**Folding GPS camera quadcopter: product brief**

**Who and why**
- Hobby flyers who want steady aerial video from an aircraft that travels in a small bag.
- Sold by a consumer brand and built under contract, 50,000 a year.

**Size and mass**
- Folded: within 200 × 150 × 115 mm, obstacle sensor fitted.
- Ready to fly: under 400 g.

**Flight**
- Hovers 27 minutes on a charge, on no more than 60 W.
- Lifts at least 1.5 times its own weight.
- Air up to 45 °C, dry weather.
- Survives a landing on one leg at three times its weight, leaning up to 25°.

**Camera**
- Looks from the horizon to straight down in hover.
- Keeps the full picture level while the aircraft leans up to 25°.
- Never touches flat ground, wherever it points.
- Live video to a phone; recording on a microSD card (11 × 15 × 1 mm) reached from outside.

**Obstacle sensing**
- Covers the full circle in 1.5 s or less.
- Any laser is class 1.
- The user fits and removes the sensor without tools.

**Everyday use**
- Unfolds by hand; arms click open and shut.
- Battery changes without tools and can't go in upside down.
- Charges within 5 hours from a USB-C phone charger, 5 V 2 A.
- Lights show at dusk which end is the front.

**Cost**
- Shop price about 200 dollars; factory cost at most 70 dollars.

**The maker**
- A plastics moulder with electronics assembly.
- Its presses don't fill free edges thinner than 0.65 mm.
- Final assembly is by hand, with screwdrivers and soldering irons.

## Design

**What 27 minutes and a small bag ask for**

I set the mass at 345 g, so each rotor carries 86 g, or 0.85 N. Hover power falls as the rotor grows, and the bag limits the rotor. With 64 mm blades pivoted 5.5 mm off the shaft, a rotor is 139 mm across. Its ideal power is 0.85^1.5 / √(2 × 1.2 × 0.0152) = 4.1 W; with real blades and motor I estimate 9 W. Four take 36 W, and I allow 9 W for electronics and losses: 45 W. Rotors of 100 mm would need 1.39 times the power, about 59 W in all, and a 20.7 Wh pack would last only 21 minutes.

The pack is two pouch cells in series: 2.8 Ah × 7.4 V = 20.7 Wh. The same cells in parallel would draw 16 A at 60 W, against 8 A here, with four times the loss in the same leads. Cells and rotor motors already weigh 108 + 56 = 164 g, so everything else has to be thin plastic.

**Folding four arms along two flanks**

Fixed arms lose at once, since the open aircraft measures about 323 mm over its rotors. Stacking one folded arm on another would allow longer arms, but motor, pod and blades are at least 28 mm high, and the hinges would need two levels. I fold the front arms back and the rear arms forward at one level. The hinges stand at x ±53, y ±63, on ears outside a narrow waist. Arms of 48.5 mm leave 7 mm between the folded pods, and open rotors stand about 184 mm apart. The folded blades lie along the arms.

Each knuckle turns on a 5 mm post of the lower shell, under a washer-head screw. A sprung acetal cam drops its lobes into notches at either end of the travel. The spring, of 0.9 mm wire with ground ends, is squeezed by 3 mm at about 11.8 N/mm: 35 N. On 45° flanks at some 3.8 mm radius that gives 0.13 N m before friction; with friction I expect 0.28. The motor's reaction pushes the arm shut with at most 0.034 N m, and a leaning landing can add 0.22. A spring of 0.7 mm wire, otherwise the same, would give 12 N and hold only about 0.09 N m. The open notch lies 6.5° past the stop, so the cam keeps pressing the arm on it.

Three motor leads and two lamp leads pass up beside the cam and hang in a bow inside the hollow ear: 37 mm are laid where the open arm takes 29. The rear arms also carry an antenna lead.

**A level picture**

Levelling 25° of roll by cropping would leave 1 / (cos 25° + 16/9 sin 25°) = 0.6 of the picture's width. The camera therefore hangs on three motorised axes. Their direct-drive motors are rated 4 mN m. Yaw is the hardest: even 25 g standing 15 mm ahead of the axis, leaning 25°, would ask only 1.6 mN m. Roll and pitch have their masses close to their axes and ask less. The hollow yaw and roll shafts carry the leads. The pitch axis has its motor on one side and a 4 × 7 × 2.5 ball bearing on a hollow brass axle on the other.

The rotors turn at 123 to 172 revolutions a second. Four hollow silicone isolators of 0.75 N/mm put the 32 g gimbal at about 50 Hz, which should pass about a fifth of the shake.

**Seeing all round for the money**

A dozen fixed laser rangers, 30° each, would add 36 g and a dozen prices. The cost limit decides for one class 1 module on a turning head. A 200 rpm gear motor drives it 3:1, so it makes up to 400° a second. It is rated for 10 mN m at the head; accelerating the small head takes well under 1 mN m, and the rest is for friction and the twisting lead. A slip ring would allow endless turning, but a head that sweeps to and fro needs only a spare loop of wire. To cover the circle it must pass 180° each way, so a lug takes a loose ring along until that meets a post, at 185°. A moulded bush replaces ball bearings here. Two spring hooks hold the turret on the back, and a plug connects it.

**Materials and moulds**

Fifty thousand a year pays for moulds. Shells, arms and legs are ABS with walls of about 1.2 mm, and thread-forming screws go straight into moulded posts, which saves inserts. Blades, gimbal plate and yaw link need stiffness: glass-filled nylon. Blade trailing edges stay at 0.65 mm, at some cost in efficiency. The fork is PC-ABS and the battery case its flame-retardant grade. Isolators and rubber feet are compression moulded, the pitch axle is turned, blade screws are cold headed and hinge springs coiled. Edges where mould halves shut on each other lean 3°.

Rotor motors, gimbal motors, cells, camera, laser, GPS and video modules are bought. A power board and a flight board lie end to end on a deck over the battery. The video module sits in the belly with its card slot in the right flank. Headlamps in the nose mark the front; a lamp shines down from each arm.

**Hand assembly and service**

The gimbal is built on the bench and slid in from the front, through an open slot in the lower shell. Belly modules, deck and boards follow from above. Each arm goes down over its cam and spring and gets its screw, so every hinge turns and clicks before the lid goes on. The upper shell then closes with six screws from below. Turret, blades and battery come last, and come off again without opening the body. The battery slides in from the tail; two rails on its lid fit the opening only one way up, and the cells have 2 mm to swell.

**Check against the brief**

The changes named below, such as denser cells, are not yet in the model: it still has the 2.8 Ah cells.

- Folded size: met, 175 × 134 × 100 mm over blades, camera and turret, within 200 × 150 × 115.
- Mass: the 345 g budget keeps under 400 g; the parts are still to be summed and weighed.
- Hover: missed in safe use. Keeping a fifth in reserve leaves 22 minutes; 27 are reached only by emptying the pack at 45 W. At 60 W it would last 21. Before release the pack needs denser cells, of 45 W × 0.45 h / 0.8 = 25.3 Wh or 3.4 Ah, no larger or heavier than these, which fill the tunnel. Whether cells so dense give the 13 A of full throttle is to be checked. To be flown.
- Power: met by estimate, 45 W against 60 W.
- Lift: about 1.9 times the weight by estimate, to be tested. Full throttle draws 3.3 A a motor against 3 A rated, so it is for bursts.
- Heat: to be tested. In 45 °C still air with an endless 18 A, I estimate the power board's regulator and controllers at 124 to 127 °C against 125, and its transistors may add 6. Hover draws 6 to 8 A and full throttle 13. The 18 A load fails, so the heat at 13 A must be worked out and, if over 125 °C, the board given more copper.
- Landing: to be tested. Ten newtons on a rear foot, 25° off vertical, put about 16 MPa in the arm. The hinge post alone would see (9.1 × 53.5 + 4.2 × 46) / 12.3 = 55 MPa, more than ABS bears, so the ears 0.2 mm above and below the knuckle must share it. Their share and stress must be worked out before release, and post or ears thickened if they can't bear it. A leaning landing also pushes an arm against its detent: 4.2 N across the arm at 53.5 mm makes 0.22 N m, and with the motor's 0.034 N m 0.26 in all, against the 0.28 I expect it to hold. That leaves little to spare; the detent's hold, its wear and the force to fold it are to be tested, and a stronger spring fitted if it slips.
- Camera: met in travel. Inside its stops it works 30° up, 95° down and 33° in roll, and it clears flat ground by over 2 mm at worst. Whether the rotors stay out of a leaning picture is to be tested.
- Video and card: provided; video to be tested.
- Obstacle sensing: met by calculation, about 1 s a sweep against 1.5; class 1 module. It clips on by hand; the pull that frees its hooks is to be tested.
- Folding: arms click at both ends; feel to be tested.
- Battery change: met; a thumb frees its latch, and its rails fit only one way up.
- Lights: fitted; how well they show at dusk is to be tested.
- Charging: 2.8 Ah at 0.9 A is 3.1 hours, about 4 with the taper; 3.4 Ah would take 3.8, close to 5 with it; to be tested, and the charger set to 1 A if need be.
- Maker's limits: the blades' trailing edges lie right at 0.65 mm, so their filling is to be tested. The turret's moulded gears miss that limit, with tooth tips of about 0.1 and 0.3 mm, and must be bought in. The battery's lid and latch are welded ultrasonically, beyond the maker's screwdrivers and irons: they must get screws, or the maker a welder.
- Cost: not costed; parts and labour must be priced against the 70 dollars. The single ranger, moulded bush, ABS and screws without inserts serve it.

design.py (build123d, millimetres) builds the pieces and their assembly, and ends with product, the parts list, where each made piece names the folder of its shop programs. Its other words: bodies: what moves as one, the first standing still; joins: how the copies of a body hold; joints: a tree, each at 0 in the pose drawn; stops: copies that meet at the end of a range; couples: gears, screws, belts and cables; followers: pushed along until they touch; springs: their two ends; cables: drawn only; order: each copy with the way it comes from, and how far; show: about six seconds of the product at work; limbs: a latch, tab or flap that bends as part of its piece; yearly: how many are made in a year; spec: the ratings, loads, sizes and flows of such a product; drives: what moves each axis; tools: tool points with their payload; balances: it walks, flies, swims or balances. Part 1 of 4:

FILE: design.py
"""Folding GPS camera quadcopter with a laser turret, folded. x: to its left, y: aft, z: up from its feet."""

from functools import cache
from math import atan2, cos, degrees, hypot, radians, sin, tan

from build123d import *


def both(*points):
    """The points, each with its mirror image on the right side."""
    return [(side * p[0], *p[1:]) for p in points for side in SIDES]


def polar(radius, angle, about=(0, 0)):
    return (about[0] + radius * cos(radians(angle)), about[1] + radius * sin(radians(angle)))


CUT = Mode.SUBTRACT
SIDES = (1, -1)  # left, right
WALL = 1.2
THIN = 1.0  # walls of the small mouldings
DRAFT, LEAD_IN = 1.5, 0.3
SHUT_OFF = 3  # edges along which a mould's halves shut on each other lean so much
COVE, ROOT = WALL / 2, WALL / 4  # radii between walls, and at the roots of ribs and bosses
SHELL_SCREW, SHELL_PILOT, SHELL_CLEAR, SHELL_HEAD = 1.7, 1.35, 1.9, 3.7  # thread-forming screws
SMALL_SCREW, SMALL_PILOT, SMALL_CLEAR, SMALL_HEAD = 1.4, 1.1, 1.6, 3.1
SHELL_BOSS, SMALL_BOSS = 3.9, 3.3

# Fuselage. Shells, nose, deck and battery are drawn where they stand in the aircraft.
SEAM = 45
BELLY, BELLY_FRONT, BELLY_ROUND, CHEEK_LOW = 25.5, -43, 1.8, 31
NOSE, NOSE_CORNER, CHEEK, FLANK = (0, -93.8), (18.5, -90.8), (30, -75.5), (32.5, -52)
SHOULDER, WAIST, HIP, TAIL_CORNER, TAIL = (33.2, -27.5), (25.8, -17.5), (23.8, 15), (21, 56), (0, 58)
CORNER, WAIST_EDGE = 2.6, 1.0
# y, height of the spine, its half width, drop of its bevel, half width and height of the shoulder, floor of the panel
BACK = [
    (-96, 62.2, 19.3, 0.8, 28.0, 59.4, 61.7),
    (-74, 66.2, 17.7, 1.3, 30.5, 62.2, 65.6),
    (-52, 68.1, 16.1, 1.4, 32.8, 63.8, 67.4),
    (-30, 69.2, 14.6, 1.4, 33.6, 64.5, 68.4),
    (-8, 69.6, 13.0, 1.2, 32.8, 64.8, 68.6),
    (14, 69.3, 11.3, 0.8, 31.0, 64.2, 68.3),
    (36, 67.8, 9.7, 0.5, 29.0, 62.4, 66.8),
    (59, 63.8, 8.5, 0.3, 27.0, 60.3, 63.6),
]
BEVEL, SHOULDER_ROUND = 2.8, 4.8
PANEL_NOSE, PANEL_END, PANEL_ROUND, PANEL_EDGE = (19.1, -97), 34, 8.3, 1.4
BROW, BROW_HALF, NOSE_BACK = 59, 17.6, -74.4
NOSE_FACE, NOSE_LIP = -90.2, (53.4, 55.2, -91.6)  # y of the face under the brow; z, z and y of its lip
CHIN = [(NOSE_FACE, 50.6), (-87, 47.2), (NOSE_BACK - 0.1, 43.9)]  # y, z
LAMP_Z, LAMP_LENS, LAMP_STEP, LAMP_PAD, LAMP_HOLE = 54.4, (13.2, 7.6), 0.4, 2.8, 4
LAMP_AT, LAMP_TILT = (0.3, 0.6), -14  # on the nose's corner: along it, aft, and up
LAMP_EYE = [(-7.5, 3), (-6, 5.2), (0, 5.7), (5.2, 4.6), (7.1, 1.5), (7.3, -4.2), (5.6, -5.7), (1.3, -5.2), (-3.6, -2.9), (-6.6, 0.3)]
NOSE_SCREWS = both((25, -70.5))

# Hinge ears
HINGE_X, HINGE_Y, EAR_SWEEP = 53, 63, 36
EAR_R, EAR_LENGTH, EAR_TOP, EAR_UNDER, EAR_BOTTOM, EAR_DROOP = 9.9, 48, 57, 53.6, 42.2, 6.5
EAR_ROOT, PAST_SEAM = 0.5, 2  # the radius between ear and flank, drawn on past the seam; a sharp corner would crack
ENDS = FRONT, REAR = -1, 1
CORNERS = [(end, side) for end in ENDS for side in SIDES]
HINGES = [(side * HINGE_X, end * HINGE_Y) for end, side in CORNERS]
EAR_RISE = {FRONT: 1.5, REAR: 3.6}
FOLDED = {FRONT: 1, REAR: 7.5}  # how far a folded arm points inboard
FOLD = {end: 90 + EAR_SWEEP + FOLDED[end] for end in ENDS}
EAR_SCREW = (23, -6.3)  # along and across each ear, where a screw ties the shells
EAR_SCREWS = [(side * (HINGE_X - x), end * (HINGE_Y - y)) for x, y in [polar(EAR_SCREW[0], EAR_SWEEP, polar(EAR_SCREW[1], EAR_SWEEP - 90))] for end, side in CORNERS]
POST_D, POST_TOP, TRACK_D, TRACK_TOP = 5, 53.45, 9.8, 46
HINGE_SCREW, HINGE_PILOT, HINGE_FLANGE = 2, 1.6, 7  # its washer head holds the arm down on the spring
LOBE_TURN = 45  # the cam's lobes lie along its diagonal
LOBE_TIP, LOBE_HEIGHT, NOTCH_DEPTH, NOTCH_RELIEF = 0.6, 0.8, 0.6, 0.15  # detent that seats on flanks of 45 degrees
NOTCH_PAST = 6.5  # the open notch lies past the stop by more than the hinge's play, so that the cam presses the arm on it

# Battery tunnel and belly
TUNNEL_HALF, TUNNEL_FLOOR, TUNNEL_TOP, TUNNEL_FRONT = 18.2, 27.2, 54.2, -25.5
RAILS, GUIDES, PACK_STOPS = both((10, 15)), (-15, 10, 35), (-15, -12, 12, 15)
DECK_SCREWS = both((22.5, -23.5), (23.5, 39.5))
BAY = [(28.2, -79), (30.6, BELLY_FRONT)]
BELLY_ROW = -35.5
FLOW_AT, FLOW_SIZE, FLOW_LENS = (0, BELLY_ROW), 8, 5
BUTTON_AT, BUTTON_D, BUTTON_PLAY = (13.5, BELLY_ROW), 5, 0.3
BUTTON_DISH, BUTTON_Z = 9, BELLY + 1.1  # the button lies 0.5 deep in a dish, out of a carrying hand's way
SWITCH_Z, SWITCH_SCREWS = BUTTON_Z + 5, [(BUTTON_AT[0] + dx, BELLY_ROW) for dx in (-5.3, 5.3)]
VIDEO_Y, VIDEO_Z, VIDEO_X, VIDEO_DEPTH = -34.6, 34.5, (-31, 24.8), 13.4
VIDEO_SCREWS = [(23.1, VIDEO_Y), (-13.5, VIDEO_Y)]
CARD_SLOT, CARD_MOUTH, CARD_Z = (11.6, 1.3), (15, 4), VIDEO_Z + 1.55  # in the right flank, for a microSD card of 11 x 15 x 1
VENTS = [(-18 - 2.8 * k, BELLY_ROW) for k in range(4)]
GIMBAL_GATE = (9.3, -48)  # half width and end of the slot, open to the front, by which the built gimbal goes in

# Arms, each drawn from its hinge along x, its underside on z = 0
ARM_Z, ARM_H, ARM_LENGTH, ARM_EDGE = 45.2, 8.2, 48.5, 0.9
KNUCKLE_R, BEAM_TIP, LUG = 9.5, 7.3, 4.8
POD_R, POD_TOP, POD_FLOOR, POD_WELL, POD_PLATE = 11.5, 12.8, 8.8, 9.6, 1.6
POD = [(ARM_LENGTH, 0)]
POD_RISE = {FRONT: 0, REAR: 1.8}
POD_EDGE = 1.2
ARM_SLOT, ARM_SLOTS = (2.4, 1), [(x, side * y) for x, y in ((20.5, 5.3), (26, 5), (31.5, 4.7)) for side in SIDES]
COVER_SCREW, COVER_START, ARM_LAMP = [(18.5, 0)], 11.5, (26.5, 0)
POD_SCREWS, POD_SEAT = [polar(8.5, a, POD[0]) for a in (65, -65)], -0.3  # on either side of the leg
CLAMP_AT, CLAMP_SIZE, LEAD_Z = (14, 4.4), (4, 6), 3.8  # a foam pad presses the leads on a rib
LEAD_D, PACK_LEAD_D = 1.1, 2  # AWG 24 and AWG 16 in FEP
CAM_SIZE, CAM_H, CAM_Z = 8.4, 1.5, 1.0
WIRE_SLOT, WIRE_REACH = (-3.6, 2), 8.1  # beside the cam's pocket: from and to along the arm, and out from the hinge
SPRING_D, SPRING_WIRE, SPRING_COILS, SPRING_FREE = 7.4, 0.9, 2, 7.5  # 35 N as fitted, for a detent of 0.28 N m; its ends are ground, so that it closes up only at 3.6
SPRING_FITTED = ARM_H - WALL - CAM_Z - CAM_H

# Legs: from and to along the arm, and width; at the pod and at the foot
LEG_TOP = {FRONT: (41, 54, 11.6), REAR: (43, 57, 10.4)}
LEG_FOOT = {FRONT: (45.4, 52.2, 6.8), REAR: (50.6, 56.4, 5.6)}
LEG_END = {FRONT: 0.9, REAR: 1.5}  # over the floor
DISH = {FRONT: 1.5, REAR: 1.2}
PAD_SIZE, PAD_H, PAD_PEG = 4.6, 1.5, 2.4

# Rotor motor 1506, its base on z = 0
BELL_D, BELL_LOW, MOTOR_H, BELL_PLATE = 18, 3.4, 14, 2.6
STATOR_D, STATOR_H, STATOR_Z, MOTOR_BASE, MOTOR_TUBE, MOTOR_SHAFT = 15, 6, 4, 3, 6.4, 2
MOTOR_BEARING = (5, 2.5)  # 2 x 5 x 2.5
MOTOR_BEARINGS = (0.9, 8.7)
MOTOR_HOLES = [polar(6, a) for a in (0, 120, 240)]  # M2 on a 12 mm circle
PIVOT_R, M2 = 5.5, 2

# Blades, the pivot on z and the span along x
HUB_D, HUB_H, HUB_WAIST, BLADE_PLAY = 7.2, 5.2, 3.4, 0.07
SHOULDER_D, SHOULDER_L, HEAD_D, HEAD_H, BLADE_THREAD, RUN_OUT = 3, 4.25, 5, 1, 2.6, 0.4
# radius, y and z of the leading edge, y and z of the trailing edge, thickness
BLADE = [
    (1, 2.9, 4.0, -2.9, 2.8, 1.7),
    (8, 7.0, 4.7, -5.3, 1.1, 1.5),
    (16, 9.0, 5.0, -8.2, -1.0, 1.3),
    (24, 9.8, 4.4, -9.2, -1.8, 1.15),
    (33, 10.2, 3.3, -8.3, -1.9, 1.1),
    (43, 9.9, 2.1, -6.3, -1.9, 1.05),
    (53, 9.0, 1.0, -3.7, -1.8, 1.0),
    (64, 7.2, -0.1, 0.4, -1.6, 1.0),
]
AEROFOIL = [(0.012, 0.3), (0.06, 0.64), (0.16, 0.92), (0.3, 1), (0.55, 0.97), (0.8, 0.88), (0.93, 0.78)]  # along the chord, share of the thickness
BLADE_EDGE, BLADE_CORNER, CAMBER = 0.65, 2, 0.03  # a thinner trailing edge doesn't fill on this shop's press
BELL_TURN = {FRONT: -4, REAR: 2}  # left side, as folded
BLADE_HEADING = {FRONT: -90, REAR: 92.5}
BLADE_SWING = 216  # until a blade meets its twin
BLADE_CLOSE, BLADE_ROCK = 9, 0.5  # folded blades ride over each other within the play of their pivots

# Gimbal. The link is drawn about the yaw axis; fork and camera about the crossing of the roll and pitch axes.
YAW_AT, GIMBAL_TURN, PITCH_Y, PITCH_Z = (0, -64), 6, -14.6, 23
GIMBAL_MOTOR_D, GIMBAL_MOTOR_H, GIMBAL_BORE, M1_6 = 13.6, 7, 2.4, 1.6
GIMBAL_HOLES = both((4.25, 0))  # M1.6 on an 8.5 mm circle
YAW_RANGE, ROLL_RANGE, PITCH_RANGE = 30, 38, (-35, 100)  # to the stops, on which the controller homes; it works 5 inside them
YAW_PEG, YAW_PEG_R, ROLL_FINGER, PITCH_RIB, PITCH_REBATE = 2.4, 9.4, (4, 2.7), 1.6, (8.5, 1.9)  # the stops
ISOLATORS, ISOLATOR_D, ISOLATOR_NECK, ISOLATOR_H = both((17, -70), (17, -51)), 7.2, 5.2, 4.4
ISOLATOR_WALL, ISOLATOR_HEAD, ISOLATOR_TAIL = 0.5, 6.6, (1.4, 13)
PLATE_Z, GIMBAL_BOARD_Z, GIMBAL_BOARD_SCREWS = SEAM + ISOLATOR_H, 53.6, both((8.6, -72.5))
LINK_TOP, LINK_WALL, LINK_HALF, LINK_WAY = PLATE_Z - GIMBAL_MOTOR_H, 1.4, 7.5, 36
DRUM_R, FORK_IN, FORK_OUT, FORK_ARM, FORK_BACK, FORK_WEB = 9.8, 11.8, 17.7, 6, 18.1, 1.6
ROLL_FACE = PITCH_Y + FORK_BACK + GIMBAL_MOTOR_H
FORK_WAY, FORK_DRAFT, STATOR_LEAD = (13.4, -2.7), 0.55, 4.8
FORK_RIM, FORK_RIM_WALL, FORK_RIM_ROUND = 5.5, 1.4, 1.5  # along the web's upper and lower edges, from arm to arm
CAMERA_R, CAMERA_HALF, CAMERA_FACE, CAMERA_TOP, CAMERA_LOW = 9.6, 11.2, -16, 3.8, -7.6
CAMERA_WALL, CAMERA_DRAFT = 1.15, 0.6
LENS_AT, LENS_BARREL, LENS_D = (-4, -1.9), 7.2, 8.8
CAMERA_SCREWS = [(4.5, 4), (4.5, -4)]  # y, z
HOLDER, HOLDER_Z = 8.4, (-6, -9.2)  # the square holder of the camera's lens
PITCH_BEARING, AXLE_SEAT, AXLE_FLANGE, AXLE_BORE = (4, 7, 2.5), 5, 6.5, 2.5  # MR74

# Turret, drawn about its axis, at the heights at which it stands
TURRET_Y, TURRET_Z, TURRET_TURN = -38.5, 65.8, 6
BASE_HALF, BASE_FRONT, BASE_BACK, BASE_CORNER, BASE_BAND, BASE_TOP, BASE_SLOPE = 16, -25, 21.5, 8, 72, 78.3, 32
TAB, SLIT = (-7.2, 3.8), (1.6, 5.2)  # the spring tabs from and to, and the slits beside them
HOOK, HOOK_Z, HOOK_FACE = 0.95, 61.2, 60  # their barbs catch 0.8, on faces that a firm pull overcomes
GRIP_RIBS = (73.8, 76.3)
NECK_LOW, NECK_FOOT, NECK_HEAD = 78.6, (22, 30), (19, 26)
HEAD_Z, HEAD_SIZE, HEAD_CORNER, HEAD_FRONT, HEAD_BACK, HEAD_WALL, HEAD_DRAFT = 91.3, (25.6, 18), 4, -14.5, 13, 1.4, 0.6
EYE_AT, EYE_RING, EYE_D, EMITTER_AT, EMITTER_D = (3.4, 0), 14.2, 10.4, (-6.6, 0), 4.8
FACE_DEPTH, FACE_GATE = 3, (-6.6, 5)  # the face's gate stands free on a pip of its back
LASER_Y, LASER_SCREWS = -4.4, [(-3, 3.4), (-3, -3.4)]
BRACKET_X, BRACKET_OUT, BRACKET_Y, BRACKET_Z, BRACKET_SCREW = 14.4, 16.2, (-7.5, 7), (86.2, 91.6), 1.8
# The drive
MODULE, PINION_TEETH, WHEEL_TEETH, SHIFT, WHEEL_Z, WHEEL_FACE, PINION_FACE = 0.4, 12, 36, 0.3, 74.2, 2, 2.9
GATE_WELL = (4, 0.25)  # in the base's roof, for the vestige of the pinion's gate
FLOOR_FRONT = BASE_FRONT + WALL + 0.8  # a flat keeps the vestige of the floor's gate off the base
PINION_AT = (0, -MODULE * (PINION_TEETH + WHEEL_TEETH) / 2)
SPINDLE_D, SPINDLE_FLAT, SPINDLE_BORE, SPINDLE_TOP, BUSH_TOP = 5, 4.3, 1.8, 84, 80.2
POT_SHAFT, POT_FLAT, POT_H = 4, 3.6, 2.1
TURRET_FLOOR, TURRET_BOARD_Z, TURRET_SCREWS = 67.7, 69.9, both((7, 9.5)) + [(0, -17)]
GEARMOTOR_D, GEARMOTOR_L, GEARMOTOR_TOP, GEARMOTOR_SHAFT, GEARMOTOR_FLAT = 6, 15, 73.6, 1.5, 1.2
MOTOR_WAY, LASER_PLUG, NECK_PEG = (6.2, PINION_AT[1]), (-1.4, 7.6), (0, 7)
TURRET_RANGE, STOP_LUG, STOP_R, RING_H = 185, 24, (5.2, 7.8), 2.6  # the neck's lug takes a loose ring along, and the ring meets a post
RING_SWING = TURRET_RANGE - 180 + STOP_LUG
TURRET_PLUG_AT, TURRET_PLUG = (0, 17), (9, 2.6)

# Deck, boards and battery
DECK_TOP, DECK_HALF, DECK_FRONT, DECK_BACK, BOARD_Z, BOARD, MAIN_BOARD = 55.3, 19.3, -33, 51.5, 57.5, 0.8, 1.0
POWER_AT, POWER_SIZE, POWER_HOLES = (0, -13.5), (41, 34), both((17.7, 14), (17.7, -14))
FLIGHT_AT, FLIGHT_SIZE, FLIGHT_HOLES = (0, 18.7), (39, 28.4), both((16.6, 11.3), (16.6, -11.3))
GIMBAL_BOARD_AT, GIMBAL_BOARD_SIZE = (0, -67.5), (30, 26)
TURRET_BOARD_SIZE, TURRET_BOARD_Y = (24, 20), 4.8
LAMP_BOARD_SIZE, SWITCH_BOARD_SIZE, BATTERY_BOARD_SIZE = (9, 6), (15, 10), (32.6, 21.6)
HEADLAMP_BOARD_SIZE = (17, 12)  # its copper cools the LED and the resistor
TACT_H, TACT_TRAVEL, PLUNGER_D, PLUNGER_H = 1.6, 0.25, 1.5, 1
# Where leads meet the boards, in each board's own axes
PHASE_PADS, PACK_PADS, POWER_PLUG = [(18.6, 2.3), (18.6, 6.4), (18.6, 10.5)], both((2.6, -14.4)), (0, 13)
FLIGHT_PLUGS = {"power": (0, -11), "gimbal": (-10.9, -11), "belly": (-16, -2.9), "turret": (16, -2.4), "GPS": (0, 11)}
LAMP_PADS, AERIAL_PAD, LAMP_LEADS, KEY_LEADS = [(17.9, 5.2), (17.9, 7.6)], (-12.6, 12.4), both((3, 0)), both((1.6, 3.4))
GIMBAL_PADS, GIMBAL_WAY = {"yaw": (-11.8, 2.6), "pitch": (11.8, 2.6), "roll": (0, -9.8), "camera": (0, 10.6)}, 3.4
GIMBAL_PLUGS = {"flight": (-9.6, 9.8), "video": (9.6, 10)}
TURRET_PADS = {"plug": (0, 8.6), "motor": (9.4, -6)}
GPS_AT, GPS_SIZE = (0, 42.5), 17
PACK_HALF, PACK_BACK, PACK_SEAM, PACK_WALL, PACK_LID = 17.9, 66.5, 50.2, 0.95, 1.0
PACK_RAIL, PACK_TOP = 12, TUNNEL_TOP - 0.3  # two rails on the lid, which the tail's opening takes only one way up
CELL, CELL_FRONT, CELL_TAB, CELL_TABS, TAB_SLOT = (33, 80, 10), -15.3, (5, 0.2, 4), both((10.5, 0)), (5.8, 0.8)
CELL_Z = [TUNNEL_FLOOR + PACK_WALL + (k + 0.5) * CELL[2] for k in range(2)]  # 2 stay free over them, for swelling
PACK_BOARD_Y, PACK_BOARD_Z = -17.8, TUNNEL_FLOOR + PACK_WALL + BATTERY_BOARD_SIZE[1] / 2
TAB_SLOTS = [(x, z - PACK_BOARD_Z + (TAB_SLOT[1] - CELL_TAB[1]) / 2) for z in CELL_Z for x, _ in CELL_TABS]  # each tab lies on its slot's lower wall
THERMISTOR, THERMISTOR_AT = (3.6, 14, 0.5), (-6.8, CELL_Z[1] + CELL[2] / 2)
THERMISTOR_PADS = [(THERMISTOR_AT[0] + dx, THERMISTOR_AT[1] + THERMISTOR[2] / 2 - PACK_BOARD_Z) for dx in (-0.8, 0.8)]
CONTACT_Z, CONTACT_SIZE, CONTACT_GAP, BLADES = PACK_SEAM - 3, (13, 6), 0.25, both((3, 0))
USB_AT, USB_SIZE = (0, 31.4), (8.9, 3.2)  # USB-C receptacle
LATCH_HALF, LATCH_FOOT, LATCH_ROOT, LATCH_THICK, LATCH_TURN = 8, 34, 42, 1.5, 4.8
LATCH_PEGS, LATCH_RELIEF, LATCH_PAD, LATCH_RIBS = both((4.5, 38)), 1.9, 2, (59.8, 62.7, 65.6)
BARB_HALF, BARB_FACE, BARB_TOP = 4.5, 56.1, 55  # it catches 0.8; about 5 N on the pad free it, and the lid is its stop


def oblong(x0, x1, y0, y1, radius=0.0):
    with BuildSketch() as sketch:
        with Locations(((x0 + x1) / 2, (y0 + y1) / 2)):
            if radius:
                RectangleRounded(abs(x1 - x0), abs(y1 - y0), radius)
            else:
                Rectangle(abs(x1 - x0), abs(y1 - y0))
    return sketch.sketch


def centred(width, length, radius=0.0, at=(0, 0)):
    return oblong(at[0] - width / 2, at[0] + width / 2, at[1] - length / 2, at[1] + length / 2, radius)


def outline(points, radius=0.0):
    with BuildSketch() as sketch:
        with BuildLine():
            Polyline(*points, close=True)
        make_face()
        if radius:
            fillet(sketch.vertices(), radius)
    return sketch.sketch


def oval(width, height):
    with BuildSketch() as sketch:
        Ellipse(width / 2, height / 2)
    return sketch.sketch


def disc(d):
    with BuildSketch() as sketch:
        Circle(d / 2)
    return sketch.sketch


def sector(inner, outer, start, end):
    """A piece of a ring, between two angles."""
    with BuildSketch() as sketch:
        with BuildLine():
            near, far = (CenterArc((0, 0), radius, start, end - start) for radius in (inner, outer))
            Line(near @ 0, far @ 0)
            Line(near @ 1, far @ 1)
        make_face()
    return sketch.sketch


def flatted(d, across):
    """A round section with one flat."""
    with BuildSketch() as sketch:
        Circle(d / 2)
        with Locations((across, 0)):
            Rectangle(d, d, mode=CUT)
    return sketch.sketch


def pad(sketch, start, end, draft=0.0, mode=Mode.ADD, plane=Plane.XY):
    """Extrudes a sketch from one level over the plane to another; it narrows on the way by the draft."""
    face, way = (plane.offset(start) * sketch).face(), plane.z_dir * (end - start)
    solid = Solid.extrude(face, way)
    if draft:
        walls = [f for f in solid.faces() if abs(f.normal_at().dot(plane.z_dir)) < 0.5]
        solid = solid.draft(walls, Plane(face.center(), z_dir=way), draft)
    add(solid, mode=mode)


def post(places, d, start, end, draft=0.0, mode=Mode.ADD, plane=Plane.XY):
    """Round bosses or holes, d across at the start."""
    way, length = plane.z_dir * (1 if end > start else -1), abs(end - start)
    with Locations(*[Plane(plane.from_local_coords((*p[:2], start)), x_dir=plane.x_dir, z_dir=way) for p in places]):
        stand = (Align.CENTER, Align.CENTER, Align.MIN)
        if draft:
            Cone(d / 2, d / 2 - length * tan(radians(draft)), length, align=stand, mode=mode)
        else:
            Cylinder(d / 2, length, align=stand, mode=mode)


def lead_in(places, d, level, way, plane=Plane.XY):
    """Chamfers the mouth of a bore that runs from a level up (1) or down (-1)."""
    post(places, d + 2 * LEAD_IN, level, level + way * (LEAD_IN + 0.1), 45, CUT, plane)


def blend(sketch, level, other, other_level, mode=Mode.ADD, plane=Plane.XY):
    """A ruled loft between two sketches at two levels."""
    return loft([(plane.offset(level) * sketch).face(), (plane.offset(other_level) * other).face()], ruled=True, mode=mode)


def turned(profile, mode=Mode.ADD):
    """Revolves (radius, z) points about Z."""
    return revolve((Plane.XZ * outline(profile)).face(), Axis.Z, mode=mode)


def sharp_edges(part, inside=True):
    """The sharp inside corners of a part, or its sharp outside edges."""
    sides = {}
    for face in part.faces():
        for edge in face.edges():
            sides.setdefault(edge, []).append((face.normal_at(edge @ 0.5), edge % 0.5))
    pairs = [(edge, *both_sides) for edge, both_sides in sides.items() if len(both_sides) == 2]
    return ShapeList(edge for edge, (a, along), (b, _) in pairs if a.get_angle(b) > 40 and (a.cross(along).dot(b) > 0) == inside)


def lying_at(edges, level, plane=Plane.XY):
    """Those of the edges that lie at a level over the plane."""
    return [e for e in edges if all(abs(plane.to_local_coords(e @ t).Z - level) < 0.01 for t in (0, 0.5, 1))]


def hollow(sketch, start, end, draft, radius=COVE, plane=Plane.XY):
    """Cuts a pocket whose floor meets its walls in a radius."""
    with BuildPart(mode=Mode.PRIVATE) as room:
        pad(sketch, start, end, draft, plane=plane)
        fillet(lying_at(room.edges(), end, plane), radius)
    add(room.part, mode=CUT)


AXIS = [(0, 0)]
ALONG_Y = Plane(origin=(0, 0, 0), x_dir=(1, 0, 0), z_dir=(0, -1, 0))  # sketch in (x, z); levels count forward


def mirrored(p):
    return (-p[0], p[1])


def inward(points, inset):
    """The points of one side of an outline, from the middle of the nose to the middle of the tail, moved in."""
    run = [Vector(p) for p in (mirrored(points[1]), *points, mirrored(points[-2]))]
    normals = [(b - a).normalized().rotate(Axis.Z, 90) for a, b in zip(run, run[1:])]
    return [tuple(p + (m + n) * (inset / (1 + m.dot(n))))[:2] for p, m, n in zip(run[1:], normals, normals[1:])]


@cache
def plan(inset=0.0, ahead=True, behind=True):
    """The fuselage seen from above, at the seam. Without one of its two halves it runs on wide there."""
    nose, corner, cheek, flank, shoulder, waist, hip, rump, tail = inward([NOSE, NOSE_CORNER, CHEEK, FLANK, SHOULDER, WAIST, HIP, TAIL_CORNER, TAIL], inset)
    wide = (2 * shoulder[0] - waist[0], 2 * shoulder[1] - waist[1])
    first, last = corner if ahead else (wide[0], -110), rump if behind else (wide[0], 70)
    with BuildSketch() as sketch:
        with BuildLine():
            for side in (tuple, mirrored):
                if ahead:
                    Line(side(corner), side(cheek))
                    ThreePointArc(side(cheek), side(flank), side(shoulder))
                else:
                    Line(side(first), side(wide))
                if behind:
                    Line(side(shoulder if ahead else wide), side(waist))
                    ThreePointArc(side(waist), side(hip), side(rump))
                else:
                    Line(side(shoulder), side(last))
            for end, middle, shaped in ((first, nose, ahead), (last, tail, behind)):
                ThreePointArc(mirrored(end), middle, end) if shaped else Line(mirrored(end), end)
        make_face()
        in_waist = lambda v: abs(v.Y - waist[1]) < 0.01
        corners = [v for v in sketch.vertices() if behind or v.Y < flank[1]]
        fillet([v for v in corners if not in_waist(v)], CORNER - inset)
        if behind:
            fillet(sketch.vertices().filter_by(in_waist), CORNER + inset)
    return sketch.sketch


def back_section(row, wall):
    y, top, spine, drop, half, shoulder, floor = row
    ridge, foot = (spine, top), (spine + BEVEL, top - drop)
    if wall:
        ridge, foot = (spine - 0.5, floor - wall), (foot[0], min(foot[1], floor - 0.15) - wall)
    start, end = (half - SHOULDER_ROUND - wall / 4, shoulder - wall), (half - wall, shoulder - SHOULDER_ROUND - 1)
    knee = (end[0], start[1] + (end[0] - start[0]) * (start[1] - foot[1]) / (start[0] - foot[0]))
    low = (end[0], SEAM - 3)
    at = lambda p, side: (side * p[0], y, p[1])
    with BuildLine() as line:
        Line(at(ridge, -1), at(ridge, 1))
        Line(at(low, -1), at(low, 1))
        for side in SIDES:
            Polyline(at(ridge, side), at(foot, side), at(start, side))
            Bezier(at(start, side), at(knee, side), at(end, side))
            Line(at(end, side), at(low, side))
    return Face(Wire(line.edges()))


@cache
def hull(wall=0.0):
    """The fuselage from a little under the seam, solid; with a wall, the room in it."""
    low, inset = SEAM - PAST_SEAM, wall - PAST_SEAM * tan(radians(DRAFT))
    with BuildPart() as part:
        loft([back_section(row, wall) for row in BACK])
        pad(plan(inset, ahead=False), low, 74, DRAFT, Mode.INTERSECT)
        walls = [f for f in part.faces() if f.geom_type != GeomType.BSPLINE and abs(f.normal_at().Z) < 0.1 and f.center().Y > BELLY_FRONT]
        rims = [e for f in walls for e in f.edges()]
        fillet([e for e in rims if sum(e.is_same(other) for other in rims) == 1 and e.center().Z > EAR_TOP], WAIST_EDGE / 2 if wall else WAIST_EDGE)
        pad(plan(inset, behind=False), low, 74, DRAFT, Mode.INTERSECT)
    return part.part


def spine_panel():
    """The sunk panel along the spine."""
    half, y = PANEL_NOSE
    lean = degrees(atan2(half - PANEL_ROUND, PANEL_END - y))
    with BuildSketch() as shape:
        with BuildLine():
            ends = [polar(PANEL_ROUND, a, (0, PANEL_END)) for a in (lean, 90, 180 - lean)]
            Polyline(ends[0], (half, y), (-half, y), ends[2])
            ThreePointArc(*ends)
        make_face()
    with BuildPart() as part:
        with BuildSketch(Plane.YZ):
            with BuildLine():
                floor = Spline(*[(row[0], row[6]) for row in BACK])
                Polyline(floor @ 1, (BACK[-1][0], 74), (BACK[0][0], 74), floor @ 0)
            make_face()
        extrude(amount=25, both=True)
        pad(shape.sketch, 60, 73, mode=Mode.INTERSECT)
        chamfer([e for e in part.edges() if e.bounding_box().max.Z < 72 and e.center().Y > y + 2], PANEL_EDGE)
    return part.part


def at_ears(feature, *args):
    """A feature drawn in an ear's own axes (x toward the fuselage), at all four corners."""
    shapes = []
    for end in ENDS:
        shape = feature(end, *args).moved(Location((HINGE_X, -HINGE_Y, 0), (0, 0, 180 - EAR_SWEEP)))
        shape = shape.mirror(Plane.XZ) if end == REAR else shape
        shapes += [shape, shape.mirror(Plane.YZ)]
    return shapes


def ear_plan(inset=0.0):
    r = EAR_R - inset
    with BuildSketch() as sketch:
        with BuildLine():
            Polyline((0, r), (EAR_LENGTH + inset, r), (EAR_LENGTH + inset, -r), (0, -r))
            ThreePointArc((0, r), (-r, 0), (0, -r))
        make_face()
    return sketch.sketch


def ear(skin, rise, wall):
    """An ear from the seam to its skin, which curves away toward the fuselage; with a wall, the room in it."""
    up = 1 if skin > SEAM else -1
    level, far = skin - up * wall, EAR_LENGTH + 3
    with BuildPart() as part:
        with BuildSketch(Plane.XZ):
            with BuildLine():
                Bezier((2, level), (26 if up > 0 else 8, level), (far, level + rise))
                Polyline((far, level + rise), (far, SEAM - up * 5), (-12, SEAM - up * 5), (-12, level), (2, level))
            make_face()
        extrude(amount=12, both=True)
        pad(ear_plan(wall), SEAM - up * bool(wall), SEAM + up * 20, 1, Mode.INTERSECT)
        fillet([e for e in part.edges() if up * (e.center().Z - level) > -0.1 and e.bounding_box().size.X > 1], COVE if wall else 0.9)
    return part.part


def upper_ear(end, wall=0.0):
    return ear(EAR_TOP, EAR_RISE[end], wall)


def lower_ear(end, wall=0.0):
    return ear(EAR_BOTTOM, -EAR_DROOP, wall)


def ear_web(end):
    """Ties the upper ear's screw boss to its wall."""
    x, y = EAR_SCREW
    with BuildPart() as part:
        pad(oblong(x - 1.2, x + 1.2, y, -EAR_R), EAR_TOP + 3, SEAM, 0.6)
    return part.part


def arm_room(end):
    """What an arm sweeps under its ear. The ends of the ear's two walls stop it, open and folded."""
    ease = (ARM_Z + ARM_H - ARM_EDGE - SEAM) * tan(radians(SHUT_OFF - 1))  # they lean more than the arm, and meet it near their root
    flank = lambda x: tuple(Vector(x, beam_half(x) + 0.03 + ease).rotate(Axis.Z, FOLD[end] - 180))[:2]
    with BuildSketch() as sweep:
        add(outline([(LUG + 0.2 + ease, 13), (-13, 13), (-13, -13), flank(26), flank(0), (LUG + 0.2 + ease, 5)]))
    with BuildPart() as part:
        pad(sweep.sketch, SEAM, EAR_UNDER, SHUT_OFF)
    return part.part


def lobe(length, tip, height):
    """A detent ridge along x, its tip down on z = 0."""
    with BuildPart() as part:
        pad(outline([(-tip / 2, 0), (tip / 2, 0), (tip / 2 + height, height), (-tip / 2 - height, height)]), -length / 2, length / 2, plane=Plane.YZ)
    return part.part


def lamp_plane(side):
    """On a corner of the nose, looking out through the headlamp."""
    a, b = Vector(side * NOSE_CORNER[0], NOSE_CORNER[1]), Vector(side * CHEEK[0], CHEEK[1])
    along = (b - a).normalized() * side
    out = Vector(along.Y, -along.X)
    return Plane((a + b) / 2 + Vector(0, 0, LAMP_Z) - out * (LAMP_Z - SEAM) * tan(radians(DRAFT)), x_dir=along, z_dir=out)


def lamp_seat(side):
    """The same, about the headlamp's tilted lens."""
    return Plane(lamp_plane(side).location * Location((side * LAMP_AT[0], LAMP_AT[1], 0), (0, 0, side * LAMP_TILT)))


def lamp_eye(side, size):
    """The recess round the lens; its front wall lies flat enough to leave the mould forward."""
    with BuildSketch() as sketch:
        with BuildLine():
            Spline(*[(side * (3 + (x - 3) * size), y * size) for x, y in LAMP_EYE[::-side]], periodic=True)
        make_face()
    return sketch.sketch


def behind_facet(depth, x=None, y=None):
    """The point at a depth behind the left corner of the nose, at a given x or y."""
    plane = lamp_plane(1).offset(-depth)
    run = (y - plane.origin.Y) / plane.x_dir.Y if x is None else (x - plane.origin.X) / plane.x_dir.X
    return tuple(plane.origin + plane.x_dir * run)[:2]


def nose_room(play=0.0):
    """The front of the fuselage, which the nose insert takes."""
    low = SEAM - 4
    at_seam, at_brow = ((z - low) * tan(radians(SHUT_OFF)) + play for z in (SEAM, BROW))
    back, half, depth = NOSE_BACK - 0.1 + at_seam, BROW_HALF + 0.1 - at_brow, WALL + 0.3 + at_brow
    corner = [(half, -98), behind_facet(depth, x=half), behind_facet(depth, y=back), (35, back), (35, -98)]
    with BuildPart() as part:
        pad(oblong(-35, 35, -98, back), low, BROW - 0.1 + play, SHUT_OFF)
        for side in SIDES:
            pad(outline([(side * x, y) for x, y in corner]), low, 70, SHUT_OFF)
    return part.part


def tail_opening(upper):
    """The battery's way through either shell. Above, it steps in to the lid's rails."""
    half, rails = TUNNEL_HALF + 0.9, PACK_RAIL + 1.4
    with BuildPart() as part:
        pad(oblong(-half, half, 50, 62), SEAM, PACK_SEAM + PACK_LID + 0.3 if upper else TUNNEL_FLOOR - 0.1, SHUT_OFF)
        if upper:
            pad(oblong(-rails, rails, 50.5, 61.5), SEAM, TUNNEL_TOP, SHUT_OFF)
    return part.part


def card_opening():
    """The card's slot, flared for a fingertip."""
    slot, mouth = (centred(*size, size[1] / 3, (VIDEO_Y, CARD_Z)) for size in (CARD_SLOT, CARD_MOUTH))
    with BuildPart() as part:
        pad(slot, VIDEO_X[0], 0.9 - SHOULDER[0], plane=Plane.YZ)
        blend(slot, 0.9 - SHOULDER[0], mouth, -SHOULDER[0], plane=Plane.YZ)
    return part.part


def make_upper_shell():
    with BuildPart() as room:
        add(hull(WALL))
        fillet([e for e in sharp_edges(room, False) if e.center().Z > BROW and e.center().Y < CHIN[1][0] - 1], COVE)  # behind the brow
        pad(Pos(0, TURRET_Y) * base_plan(-WALL - 0.4), 74, TURRET_Z - WALL, DRAFT, CUT)  # under the turret's seat
        fillet(room.edges(Select.NEW), ROOT)
        add(at_ears(upper_ear, WALL))
        for screws, top, foot in ((NOSE_SCREWS, 68, SEAM + WALL), (EAR_SCREWS, EAR_TOP + 3, SEAM)):
            post(screws, SHELL_BOSS + 0.4, top, foot, 0.6, CUT)
        add(at_ears(ear_web), mode=CUT)
        for x, y in NOSE_SCREWS:  # a rib ties each boss to the wall
            pad(oblong(x, x * 1.5, y - 0.7, y + 0.7), 68, SEAM + 3, 0.6, CUT)
    with BuildPart() as shell:
        add(hull())
        add(spine_panel(), mode=CUT)
        add(at_ears(upper_ear))
        fillet([e for e in sharp_edges(shell) if abs(e.center().X) > PANEL_NOSE[0] and e.center().Z > SEAM + 0.1], EAR_ROOT)
        split(bisect_by=Plane.XY.offset(SEAM))
        add(room.part, mode=CUT)
        add(at_ears(arm_room) + [nose_room(0.1), tail_opening(True)], mode=CUT)
        # Collars that steady the hinge posts by their screws' heads
        post(HINGES, HINGE_FLANGE + 2.6, EAR_TOP - WALL / 2, EAR_UNDER)
        fillet(shell.edges(Select.NEW), ROOT)
        for at in HINGES:
            hollow(Pos(*at) * disc(HINGE_FLANGE + 0.2), EAR_UNDER, EAR_TOP - WALL, 0)
        lead_in(HINGES, HINGE_FLANGE + 0.1, EAR_UNDER, 1)
        post(NOSE_SCREWS + EAR_SCREWS, SHELL_PILOT + 0.05, SEAM, SEAM + 7, 0.7, CUT)
        # The turret's seat, with room for the vestige of its gate, and ways for its motor, plug and hooks
        pad(Pos(0, TURRET_Y) * base_plan(-0.35), 73, TURRET_Z, DRAFT, CUT)
        pad(centred(4, 1.6, 0.5, (0, TURRET_Y + BASE_BACK)), 73, TURRET_Z, DRAFT, CUT)
        for side in SIDES:  # keepers for the hooks
            pad(oblong(side * (BASE_HALF + 0.15), side * (BASE_HALF + 1.25), TURRET_Y + TAB[0] + 0.4, TURRET_Y + TAB[1] - 0.4), TURRET_Z - WALL / 2, HOOK_Z)
        for window in turret_windows():
            pad(Pos(0, TURRET_Y) * window, TURRET_Z - WALL - 1, TURRET_Z + 0.01, mode=CUT)
    return shell.part


def make_lower_shell():
    floor = BELLY + WALL
    with BuildPart() as ears:
        add(at_ears(lower_ear))
        pad(plan(0.8), BELLY, SEAM + 1, mode=CUT)
    with BuildPart() as trays:
        add(at_ears(lower_ear, WALL))
        pad(plan(-0.4), BELLY + 4, SEAM + 2, 1, CUT)
        post(DECK_SCREWS[2:], SHELL_BOSS + 0.5, BELLY + 4, TUNNEL_TOP, 0.6, CUT)
        post(EAR_SCREWS, SHELL_HEAD + 2 * WALL + 0.3, EAR_BOTTOM - EAR_DROOP, SEAM, 1, CUT)
    with BuildPart() as room:
        pad(plan(WALL) & oblong(-40, 40, BELLY_FRONT + WALL, 70), SEAM, floor, DRAFT)
        fillet([e for e in sharp_edges(room, False) if e.center().Z < SEAM - 1], COVE)
        for side in SIDES:
            for y in GUIDES:
                pad(oblong(side * (TUNNEL_HALF - 0.1), side * 30, y - 0.6, y + 0.6), BELLY, SEAM - 4, 0.6, CUT)
    with BuildPart() as shell:
        pad(plan(-PAST_SEAM * tan(radians(DRAFT))), SEAM + PAST_SEAM, BELLY, DRAFT)
        fillet(shell.edges().group_by(Axis.Z)[0], BELLY_ROUND)
        split(bisect_by=ALONG_Y.offset(-NOSE_BACK), keep=Keep.BOTTOM)
        # The gimbal's bay between two cheeks
        pad(outline([*BAY, *map(mirrored, BAY[::-1])]), BELLY - 1, SEAM - WALL, 1, CUT)
        fillet(sharp_edges(shell), COVE)
        pad(outline([(NOSE_BACK - 1, SEAM - WALL - 0.1), (BELLY_FRONT - 0.6, CHEEK_LOW), (BELLY_FRONT - 0.4, BELLY - 1), (NOSE_BACK - 1, BELLY - 1)]), -40, 40, mode=CUT, plane=Plane.YZ)
        add(ears.part)
        fillet([e for e in sharp_edges(shell) if EAR_BOTTOM - EAR_DROOP < e.center().Z < SEAM - 0.1], EAR_ROOT)
        split(bisect_by=Plane.XY.offset(SEAM), keep=Keep.BOTTOM)
        add([room.part, trays.part, tail_opening(False), card_opening()], mode=CUT)
        # Detent tracks, notched for the open and the folded arm, and the hinge posts on them
        post(HINGES, TRACK_D, EAR_BOTTOM + WALL / 2, TRACK_TOP, 1)
        fillet(shell.edges(Select.NEW), ROOT)
        notch, root = lobe(TRACK_D + 1, LOBE_TIP - 2 * NOTCH_RELIEF, LOBE_HEIGHT + NOTCH_RELIEF), TRACK_TOP - NOTCH_DEPTH - NOTCH_RELIEF
        add([Location((*at, root), (0, 0, heading(*corner) + LOBE_TURN + turn)) * notch for at, corner in zip(HINGES, CORNERS) for turn in (0, hand(*corner) * (FOLD[corner[0]] + NOTCH_PAST))], mode=CUT)
        post(HINGES, POST_D, root - 0.1, POST_TOP - LEAD_IN, 0.55)
        post(HINGES, POST_D - 0.15, POST_TOP - LEAD_IN, POST_TOP, 45)
        post(HINGES, HINGE_PILOT + 0.05, POST_TOP, TRACK_TOP + 0.6, 0.7, CUT)
        post(HINGES, POST_D - 2 * THIN, EAR_BOTTOM - 1, root - 0.5, 1, CUT)
        post(EAR_SCREWS, SHELL_HEAD + 0.2, EAR_BOTTOM - EAR_DROOP, SEAM - WALL, 0.6, CUT)
        post(NOSE_SCREWS + EAR_SCREWS, SHELL_CLEAR, SEAM - 2, SEAM + 0.5, mode=CUT)
        # Battery rails, the stops that take a hand's push off its plug, and posts
        for x in PACK_STOPS:
            pad(oblong(x - 0.5, x + 0.5, TUNNEL_FRONT + 0.15, TUNNEL_FRONT - 4), floor - 0.3, TUNNEL_FLOOR + 3)
        for x, y in RAILS:
            pad(centred(1, 80, at=(x, y)), floor - 0.3, TUNNEL_FLOOR)
        post(DECK_SCREWS[:2], SHELL_BOSS + 0.4, floor - 0.3, TUNNEL_TOP, 0.6)
        fillet(shell.edges(Select.NEW), ROOT)
        post(DECK_SCREWS[2:], SHELL_BOSS + 0.2, SEAM - 0.5, TUNNEL_TOP, 0.6)
        post(DECK_SCREWS, SHELL_PILOT + 0.05, TUNNEL_TOP, TUNNEL_TOP - 7, 0.7, CUT)
        post([BUTTON_AT], BUTTON_DISH + 1.6, floor - 0.3, BUTTON_Z + WALL, 25)
        for screws, top in ((SWITCH_SCREWS, SWITCH_Z), (VIDEO_SCREWS, VIDEO_Z)):
            post(screws, SMALL_BOSS, floor - 0.3, top, 0.8)
            post(screws, SMALL_PILOT, top, top - 3.8, mode=CUT)
        # Downward camera, button, vents and the gimbal's mounting
        pad(centred(FLOW_SIZE + 2.2, FLOW_SIZE + 2.2, 1, FLOW_AT), floor - 0.3, floor + 2)
        pad(centred(FLOW_SIZE + 0.2, FLOW_SIZE + 0.2, at=FLOW_AT), floor, floor + 3, mode=CUT)
        post([FLOW_AT], FLOW_LENS + 0.2, BELLY - 1, floor, mode=CUT)
        post([BUTTON_AT], BUTTON_DISH, BELLY, BUTTON_Z, 50, CUT)
        post([BUTTON_AT], BUTTON_D + 0.3, BELLY, BUTTON_Z + WALL, mode=CUT)
        with BuildSketch(Plane.XY.offset(BELLY)):
            with Locations(*VENTS):
                SlotOverall(8, 1.4, rotation=90)
        extrude(amount=WALL, mode=CUT)
        pad(oblong(-GIMBAL_GATE[0], GIMBAL_GATE[0], NOSE[1], GIMBAL_GATE[1], 1.5), SEAM - 2, SEAM, mode=CUT)
        post(ISOLATORS, ISOLATOR_NECK, SEAM - 2, SEAM, mode=CUT)
        lead_in(ISOLATORS, ISOLATOR_NECK, SEAM - WALL, 1)
    return shell.part


def make_nose_insert():
    low, high, lip = NOSE_LIP
    back = NOSE_BACK - 0.1
    profile = [(back, 70), (-97, 70), (-97, BROW), (NOSE_FACE + 0.6, BROW), (NOSE_FACE + 0.6, high + 0.6), (lip, high - 0.3), (lip, low + 0.4), (NOSE_FACE, low), *CHIN]
    inside = [(back + 1, 70), (NOSE_FACE + 0.6 + THIN, 70), (NOSE_FACE + 0.6 + THIN, CHIN[0][1] + 0.2), (CHIN[1][0] + 0.6, CHIN[1][1] + 1.1), (back - 2.5, SEAM + WALL), (back + 1, SEAM + WALL - 0.1)]
    pocket = [behind_facet(WALL + 0.3, y=-95), behind_facet(WALL + 0.3, y=back + 2)]
    with BuildPart() as room:
        pad(outline(inside), -34, 34, plane=Plane.YZ)
        pad(outline(pocket + [mirrored(p) for p in pocket[::-1]]), SEAM - 2, 70, mode=Mode.INTERSECT)
    with BuildPart() as insert:
        add(hull())
        add(nose_room(), mode=Mode.INTERSECT)
        pad(outline(profile), -34, 34, mode=Mode.INTERSECT, plane=Plane.YZ)
        add(room.part, mode=CUT)
        for side in SIDES:  # the dished reflectors, each in its recess
            plane = lamp_seat(side)
            blend(oval(LAMP_LENS[0] + 2.8, LAMP_LENS[1] + 2.2), -WALL, oval(10, 7), -LAMP_PAD, plane=plane)
            blend(lamp_eye(side, 1.07), LAMP_STEP, lamp_eye(side, 0.93), -LAMP_STEP, CUT, lamp_plane(side))
            blend(oval(LAMP_LENS[0] - 1.6, LAMP_LENS[1] - 1.4), -LAMP_STEP, oval(LAMP_HOLE + 1.6, LAMP_HOLE + 0.6), THIN - LAMP_PAD, CUT, plane)
            pad(oval(LAMP_HOLE - 1, LAMP_HOLE), -2.6, 2.6, mode=CUT, plane=Plane(plane.offset(THIN / 2 - LAMP_PAD).origin, x_dir=(1, 0, 0), z_dir=(0, -1, 0)))
        for x, y in NOSE_SCREWS:  # tabs that the shell screws clamp
            pad(oblong(x - 2.4, x + 2.4, back - 2, y + 2.4, 1), SEAM, SEAM + WALL)
        post(NOSE_SCREWS, SHELL_CLEAR, SEAM - 1, SEAM + 2, mode=CUT)
    return insert.part


def make_headlamp_lens():
    width, height = LAMP_LENS
    with BuildPart() as lens:
        pad(oval(width, height), 0, 1.1)
        loft([(Pos(0, 0, z) * oval(width * k, height * k)).face() for z, k in ((1.1, 0.9), (1.5, 0.65), (1.75, 0.25))])
    return lens.part


def make_power_button():
    with BuildPart() as button:
        post(AXIS, BUTTON_D, WALL, -0.6, 1)
        post(AXIS, BUTTON_D + 1.6, WALL, WALL + 0.9)
        post(AXIS, 2, WALL + 0.9, SWITCH_Z - TACT_H - BUTTON_PLAY - BUTTON_Z)
        fillet(button.edges().group_by(Axis.Z)[0], 0.3)
    return button.part


def beam_half(x):
    return KNUCKLE_R + (BEAM_TIP - KNUCKLE_R) * x / ARM_LENGTH


def heading(end, side):
    return -end * (90 + side * FOLDED[end])

def hand(end, side):
    """1 where the arm opens and its rotor turns anticlockwise, seen from above."""
    return end * side


def beam_plan(inset=0.0):
    root, tip = KNUCKLE_R - inset, BEAM_TIP - inset
    lean = degrees(atan2(root - tip, ARM_LENGTH))
    ends = [polar(root, a) for a in (90 - lean, 180, 270 + lean)]
    with BuildSketch() as sketch:
        with BuildLine():
            ThreePointArc(*ends)
            Polyline(ends[0], (ARM_LENGTH, tip), (ARM_LENGTH, -tip), ends[2])
        make_face()
    return sketch.sketch


def cam_plan(size, radius):
    return centred(size, size, radius)


def arm(end, outer):
    """outer: the side of the arm, in y, that faces out when it is folded."""
    top, floor, roof = POD_TOP + POD_RISE[end], POD_FLOOR + POD_RISE[end], ARM_H - WALL
    with BuildPart() as pod:
        post(POD, 2 * POD_R, 0, top, 1)
        fillet(pod.edges().group_by(Axis.Z)[-1], POD_EDGE)
    with BuildPart() as part:
        pad(beam_plan(), 0, ARM_H, 1)
        chamfer([e for e in part.edges().group_by(Axis.Z)[-1] if e.center().X < ARM_LENGTH - 1], ARM_EDGE)
        add(pod.part)
        lug = [(-LUG, 7.4), (-LUG, KNUCKLE_R + 0.35), (6, beam_half(6) - 0.05), (6, 7.4)]
        pad(outline([(x, outer * y) for x, y in lug]), 0, ARM_H - ARM_EDGE - 0.1, 0.6)
        hollow(beam_plan(WALL), 0, roof, 1)
        hollow(Pos(*POD[0]) * disc(2 * (POD_R - WALL)), 0, floor - POD_PLATE, 1)
        hollow(Pos(*POD[0]) * disc(2 * POD_WELL + 0.1), top, floor, 1)
        # Square pocket for the detent cam, bore for the post and slot for the wires
        pad(cam_plan(CAM_SIZE + 2.4, 1.7), roof + 0.3, CAM_Z + 0.1, 0.6)
        pad(cam_plan(CAM_SIZE + 0.3, 0.7), 0, roof, 0.6, CUT)
        pad(cam_plan(CAM_SIZE + 0.25 + 2 * LEAD_IN, 1), CAM_Z + 0.1, CAM_Z + 0.2 + LEAD_IN, 45, CUT)
        post(AXIS, POST_D + 0.1, roof, ARM_H, mode=CUT)
        lead_in(AXIS, POST_D + 0.1, roof, 1)
        with BuildSketch(Plane.XY.offset(roof - COVE)):
            add(oblong(*WIRE_SLOT, -outer * (CAM_SIZE / 2 + 1.25), -outer * KNUCKLE_R, 0.5))
            Circle(WIRE_REACH, mode=Mode.INTERSECT)
        extrude(amount=WALL + COVE, mode=CUT)
        with BuildSketch(Plane.XY.offset(roof)):
            with Locations(*ARM_SLOTS):
                Rectangle(*ARM_SLOT)
        extrude(amount=WALL, mode=CUT)
        # The rib over the leads, bosses for the leg, holes for the motor and its leads
        x, y = CLAMP_AT
        pad(oblong(x - 0.45, x + 0.45, outer * (CLAMP_SIZE[1] / 2 - y), outer * (0.8 - beam_half(x))), roof + 0.3, LEAD_Z + LEAD_D / 2)
        for x, y in POD_SCREWS:  # each tied to the pod's wall
            pad(oblong(x - 0.6, x + 0.6, y, y * 1.3), floor - POD_PLATE + 0.3, THIN + 0.4)
        for screws, ceiling in ((COVER_SCREW, roof), (POD_SCREWS, floor - POD_PLATE)):
            post(screws, SMALL_BOSS - 0.1, THIN, ceiling + 0.3, -0.6)
            post(screws, SMALL_PILOT, THIN, THIN + 5.5, mode=CUT)
        post([(ARM_LENGTH + x, y) for x, y in MOTOR_HOLES], M2 + 0.2, floor - POD_PLATE, floor, mode=CUT)
        post(POD + [(ARM_LENGTH - 7, 0)], 4, floor - POD_PLATE, floor, mode=CUT)
    return part.part


def make_front_left_arm():
    return arm(FRONT, hand(FRONT, 1))


def make_front_right_arm():
    return mirror(make_front_left_arm(), Plane.XZ)


def make_rear_left_arm():
    return arm(REAR, hand(REAR, 1))


def make_rear_right_arm():
    return mirror(make_rear_left_arm(), Plane.XZ)


def foot(end):
    return ((LEG_FOOT[end][0] + LEG_FOOT[end][1]) / 2, 0)


def leg(end):
    """The leg, the pod's floor and the arm's cover, in one."""
    sole, play = LEG_END[end] - ARM_Z, WALL + 0.15
    section = lambda s, radius, wall=0.0: oblong(s[0] + wall, s[1] - wall, wall - s[2] / 2, s[2] / 2 - wall, radius - wall / 2)
    with BuildPart() as part:
        blend(section(LEG_TOP[end], 3.4), -DISH[end], section(LEG_FOOT[end], 1.7), sole)
        chamfer(part.edges().group_by(Axis.Z)[0], 0.45)
        post(POD, 2 * POD_R, 0, -DISH[end], 8)
        pad(beam_plan(play) & oblong(COVER_START, ARM_LENGTH, -10, 10), 0, THIN)
        post(POD, 2 * (POD_R - play), 0, THIN)
        with BuildSketch():  # the floor stays thick under the screws
            with Locations(*POD):
                Circle(POD_R - play - THIN)
            with Locations(*POD_SCREWS):
                Circle(SMALL_HEAD / 2 + 0.9, mode=CUT)
        extrude(amount=THIN, mode=CUT)
        blend(section(LEG_TOP[end], 3.4, 1.1), 0, section(LEG_FOOT[end], 1.7, 1.1), sole + 4.2, CUT)
        pad(section(LEG_TOP[end], 3.4, 1.1), 0, THIN, mode=CUT)
        post(POD_SCREWS, SMALL_HEAD, POD_SEAT, -DISH[end], mode=CUT)
        post(COVER_SCREW + POD_SCREWS, SMALL_CLEAR, POD_SEAT, THIN, mode=CUT)
        post([ARM_LAMP], LAMP_HOLE, 0, THIN, mode=CUT)
        pad(centred(PAD_SIZE + 0.1, PAD_SIZE + 0.1, 1, foot(end)), sole - 1, PAD_H - ARM_Z, mode=CUT)
        post([foot(end)], PAD_PEG + 0.05, sole, PAD_H + 1.6 - ARM_Z, mode=CUT)
    return part.part


def make_front_leg():
    return leg(FRONT)


def make_rear_leg():
    return leg(REAR)


def make_lead_clamp():
    """Foam of 3.2, as the leads squeeze it."""
    return block(CLAMP_SIZE, LEAD_Z - LEAD_D / 2 - THIN)


def make_foot_pad():
    with BuildPart() as part:
        pad(centred(PAD_SIZE, PAD_SIZE, 1), PAD_H, 0, 5)
        post(AXIS, PAD_PEG, PAD_H, PAD_H + 1.4)
    return part.part


def make_hinge_cam():
    with BuildPart() as cam:
        pad(cam_plan(CAM_SIZE, 0.9), 0, CAM_H)
        add(Location((0, 0, -LOBE_HEIGHT), (0, 0, LOBE_TURN)) * lobe(TRACK_D - 0.4, LOBE_TIP, LOBE_HEIGHT))
        post(AXIS, POST_D + 0.2, -1, CAM_H, mode=CUT)
    return cam.part


def tube(outer, inner, length):
    with BuildPart() as part:
        post(AXIS, outer, 0, length)
        post(AXIS, inner, 0, length, mode=CUT)
    return part.part


def make_hinge_spring():
    """The coil's outline, at its fitted length."""
    return tube(SPRING_D, SPRING_D - 2 * SPRING_WIRE, SPRING_FITTED)


def make_motor_base():
    seat, width = MOTOR_BEARING
    with BuildPart() as base:
        post(AXIS, BELL_D - 1, 0, MOTOR_BASE)
        post([polar(7.6, a) for a in (60, 180, 300)], 6.4, 0, MOTOR_BASE, mode=CUT)
        post(AXIS, MOTOR_TUBE, 0, MOTOR_BEARINGS[1] + width)
        post(AXIS, seat - 1, 0, MOTOR_H, mode=CUT)
        post(AXIS, seat, 0, MOTOR_BEARINGS[0] + width, mode=CUT)
        post(AXIS, seat, MOTOR_BEARINGS[1], MOTOR_H, mode=CUT)
        post(MOTOR_HOLES, M2, 0, MOTOR_BASE, mode=CUT)
    return base.part


def make_motor_stator():
    """Nine wound teeth."""
    with BuildPart() as stator:
        with BuildSketch(Plane.XY.offset(STATOR_Z)):
            Circle(STATOR_D / 2)
            Circle(MOTOR_TUBE / 2, mode=CUT)
            with PolarLocations(6, 9, 20):
                Rectangle(4, 0.7, mode=CUT)
        extrude(amount=STATOR_H)
        with PolarLocations(5.3, 9):
            with Locations((0, 0, STATOR_Z + STATOR_H / 2)):
                Box(2.8, 2.4, STATOR_H + 1.8)
    return stator.part


def make_motor_bearing():
    return tube(MOTOR_BEARING[0], MOTOR_SHAFT + 0.02, MOTOR_BEARING[1])


def make_motor_bell():
    """With its twelve magnets, its shaft and the clip on the shaft's end."""
    under = MOTOR_H - BELL_PLATE
    with BuildPart() as bell:
        post(AXIS, BELL_D, BELL_LOW, MOTOR_H)
        chamfer(bell.edges().group_by(Axis.Z)[-1], 0.4)
        post(AXIS, BELL_D - 1, BELL_LOW, under, mode=CUT)
        with PolarLocations(STATOR_D / 2 + 0.6, 12):
            with Locations((0, 0, STATOR_Z + STATOR_H / 2)):
                Box(0.85, 3.2, STATOR_H)
        with BuildSketch(Plane.XY.offset(under)) as windows:
            Circle(BELL_D / 2 - 1.3)
            Circle(2.3, mode=CUT)
            Rectangle(BELL_D, 4.2, mode=CUT)
            Rectangle(1.6, BELL_D, mode=CUT)
            fillet(windows.vertices().filter_by(lambda v: hypot(v.X, v.Y) > 5), 1)
        extrude(amount=BELL_PLATE, mode=CUT)
        post(both((PIVOT_R, 0)), M2, under, MOTOR_H, mode=CUT)
        post(both((PIVOT_R, 0)), M2 + 0.1, MOTOR_H - RUN_OUT - 0.1, MOTOR_H, mode=CUT)
        post(AXIS, MOTOR_SHAFT, 0.1, under)
        post(AXIS, 3.2, MOTOR_BEARINGS[1] + MOTOR_BEARING[1] + 0.04, under)
        post(AXIS, 3.6, 0.5, MOTOR_BEARINGS[0] - 0.04)
        post(AXIS, MOTOR_SHAFT + 0.4, MOTOR_H, MOTOR_H - 0.3, mode=CUT)
    return bell.part


def chord_point(row, along, off=0.0):
    """A point of a blade's section, from the leading edge (0) to the trailing edge (1), off its mean line."""
    x, lead_y, lead_z, trail_y, trail_z, _ = row
    arch = 4 * along * (1 - along) * CAMBER * (lead_y - trail_y)
    return (x, lead_y + (trail_y - lead_y) * along, lead_z + (trail_z - lead_z) * along + arch + off)


def blade_section(row):
    """An aerofoil with a round nose."""
    thick = [(along, share * row[5]) for along, share in AEROFOIL] + [(1, BLADE_EDGE)]
    upper, lower = ([chord_point(row, along, way * t / 2) for along, t in thick] for way in (1, -1))
    with BuildLine() as line:
        Spline(*upper[::-1], chord_point(row, 0), *lower)
        Line(lower[-1], upper[-1])
    return Face(Wire(line.edges()))


def blade_plan():
    """What is left of the blade when the corners of its tip are rounded."""
    (x0, lead0, _, trail0, *_), (x1, lead1, _, trail1, *_) = BLADE[-2:]
    with BuildSketch() as sketch:
        add(outline([(-HUB_D, -15), (x0, -15), (x0, trail0 - 0.8), (x1 - 0.1, trail1 - 0.2), (x1 - 0.1, lead1 + 0.2), (x0, lead0 + 0.8), (x0, 15), (-HUB_D, 15)]))
        fillet(sketch.vertices().group_by(Axis.X)[-1], BLADE_CORNER)
    return sketch.sketch


def make_anticlockwise_blade():
    with BuildPart() as blade:
        post(AXIS, HUB_D, HUB_WAIST, 0, 1)
        post(AXIS, HUB_D, HUB_WAIST, HUB_H, 1)
        fillet(blade.edges().group_by(Axis.Z)[-1], 0.3)
        loft([blade_section(row) for row in BLADE])
        pad(blade_plan(), -HUB_H, 2 * HUB_H, mode=Mode.INTERSECT)
        post(AXIS, SHOULDER_D + 0.15, 0, HUB_H, mode=CUT)
        post(AXIS, HEAD_D + 0.3, SHOULDER_L - 2 * BLADE_PLAY, HUB_H + 1, mode=CUT)
    return blade.part


def make_clockwise_blade():
    return mirror(make_anticlockwise_blade(), Plane.XZ)


def cross_recess():
    arm, reach = 0.3, 1.2
    return [tuple(Vector(x, y).rotate(Axis.Z, 90 * k))[:2] for k in range(4) for x, y in ((reach, -arm), (reach, arm), (arm, arm))]


def make_blade_screw():
    """The shoulder stands on z = 0."""
    top = SHOULDER_L + HEAD_H
    with BuildPart() as screw:
        turned([(0, -BLADE_THREAD), (M2 / 2 - 0.25, -BLADE_THREAD), (M2 / 2, 0.25 - BLADE_THREAD), (M2 / 2, 0), (SHOULDER_D / 2, 0), (SHOULDER_D / 2, SHOULDER_L), (HEAD_D / 2, SHOULDER_L), (HEAD_D / 2, top), (0, top)])
        fillet(screw.edges().group_by(Axis.Z)[-1], 0.3)
        pad(outline(cross_recess()), top, top - 1.2, mode=CUT)
    return screw.part
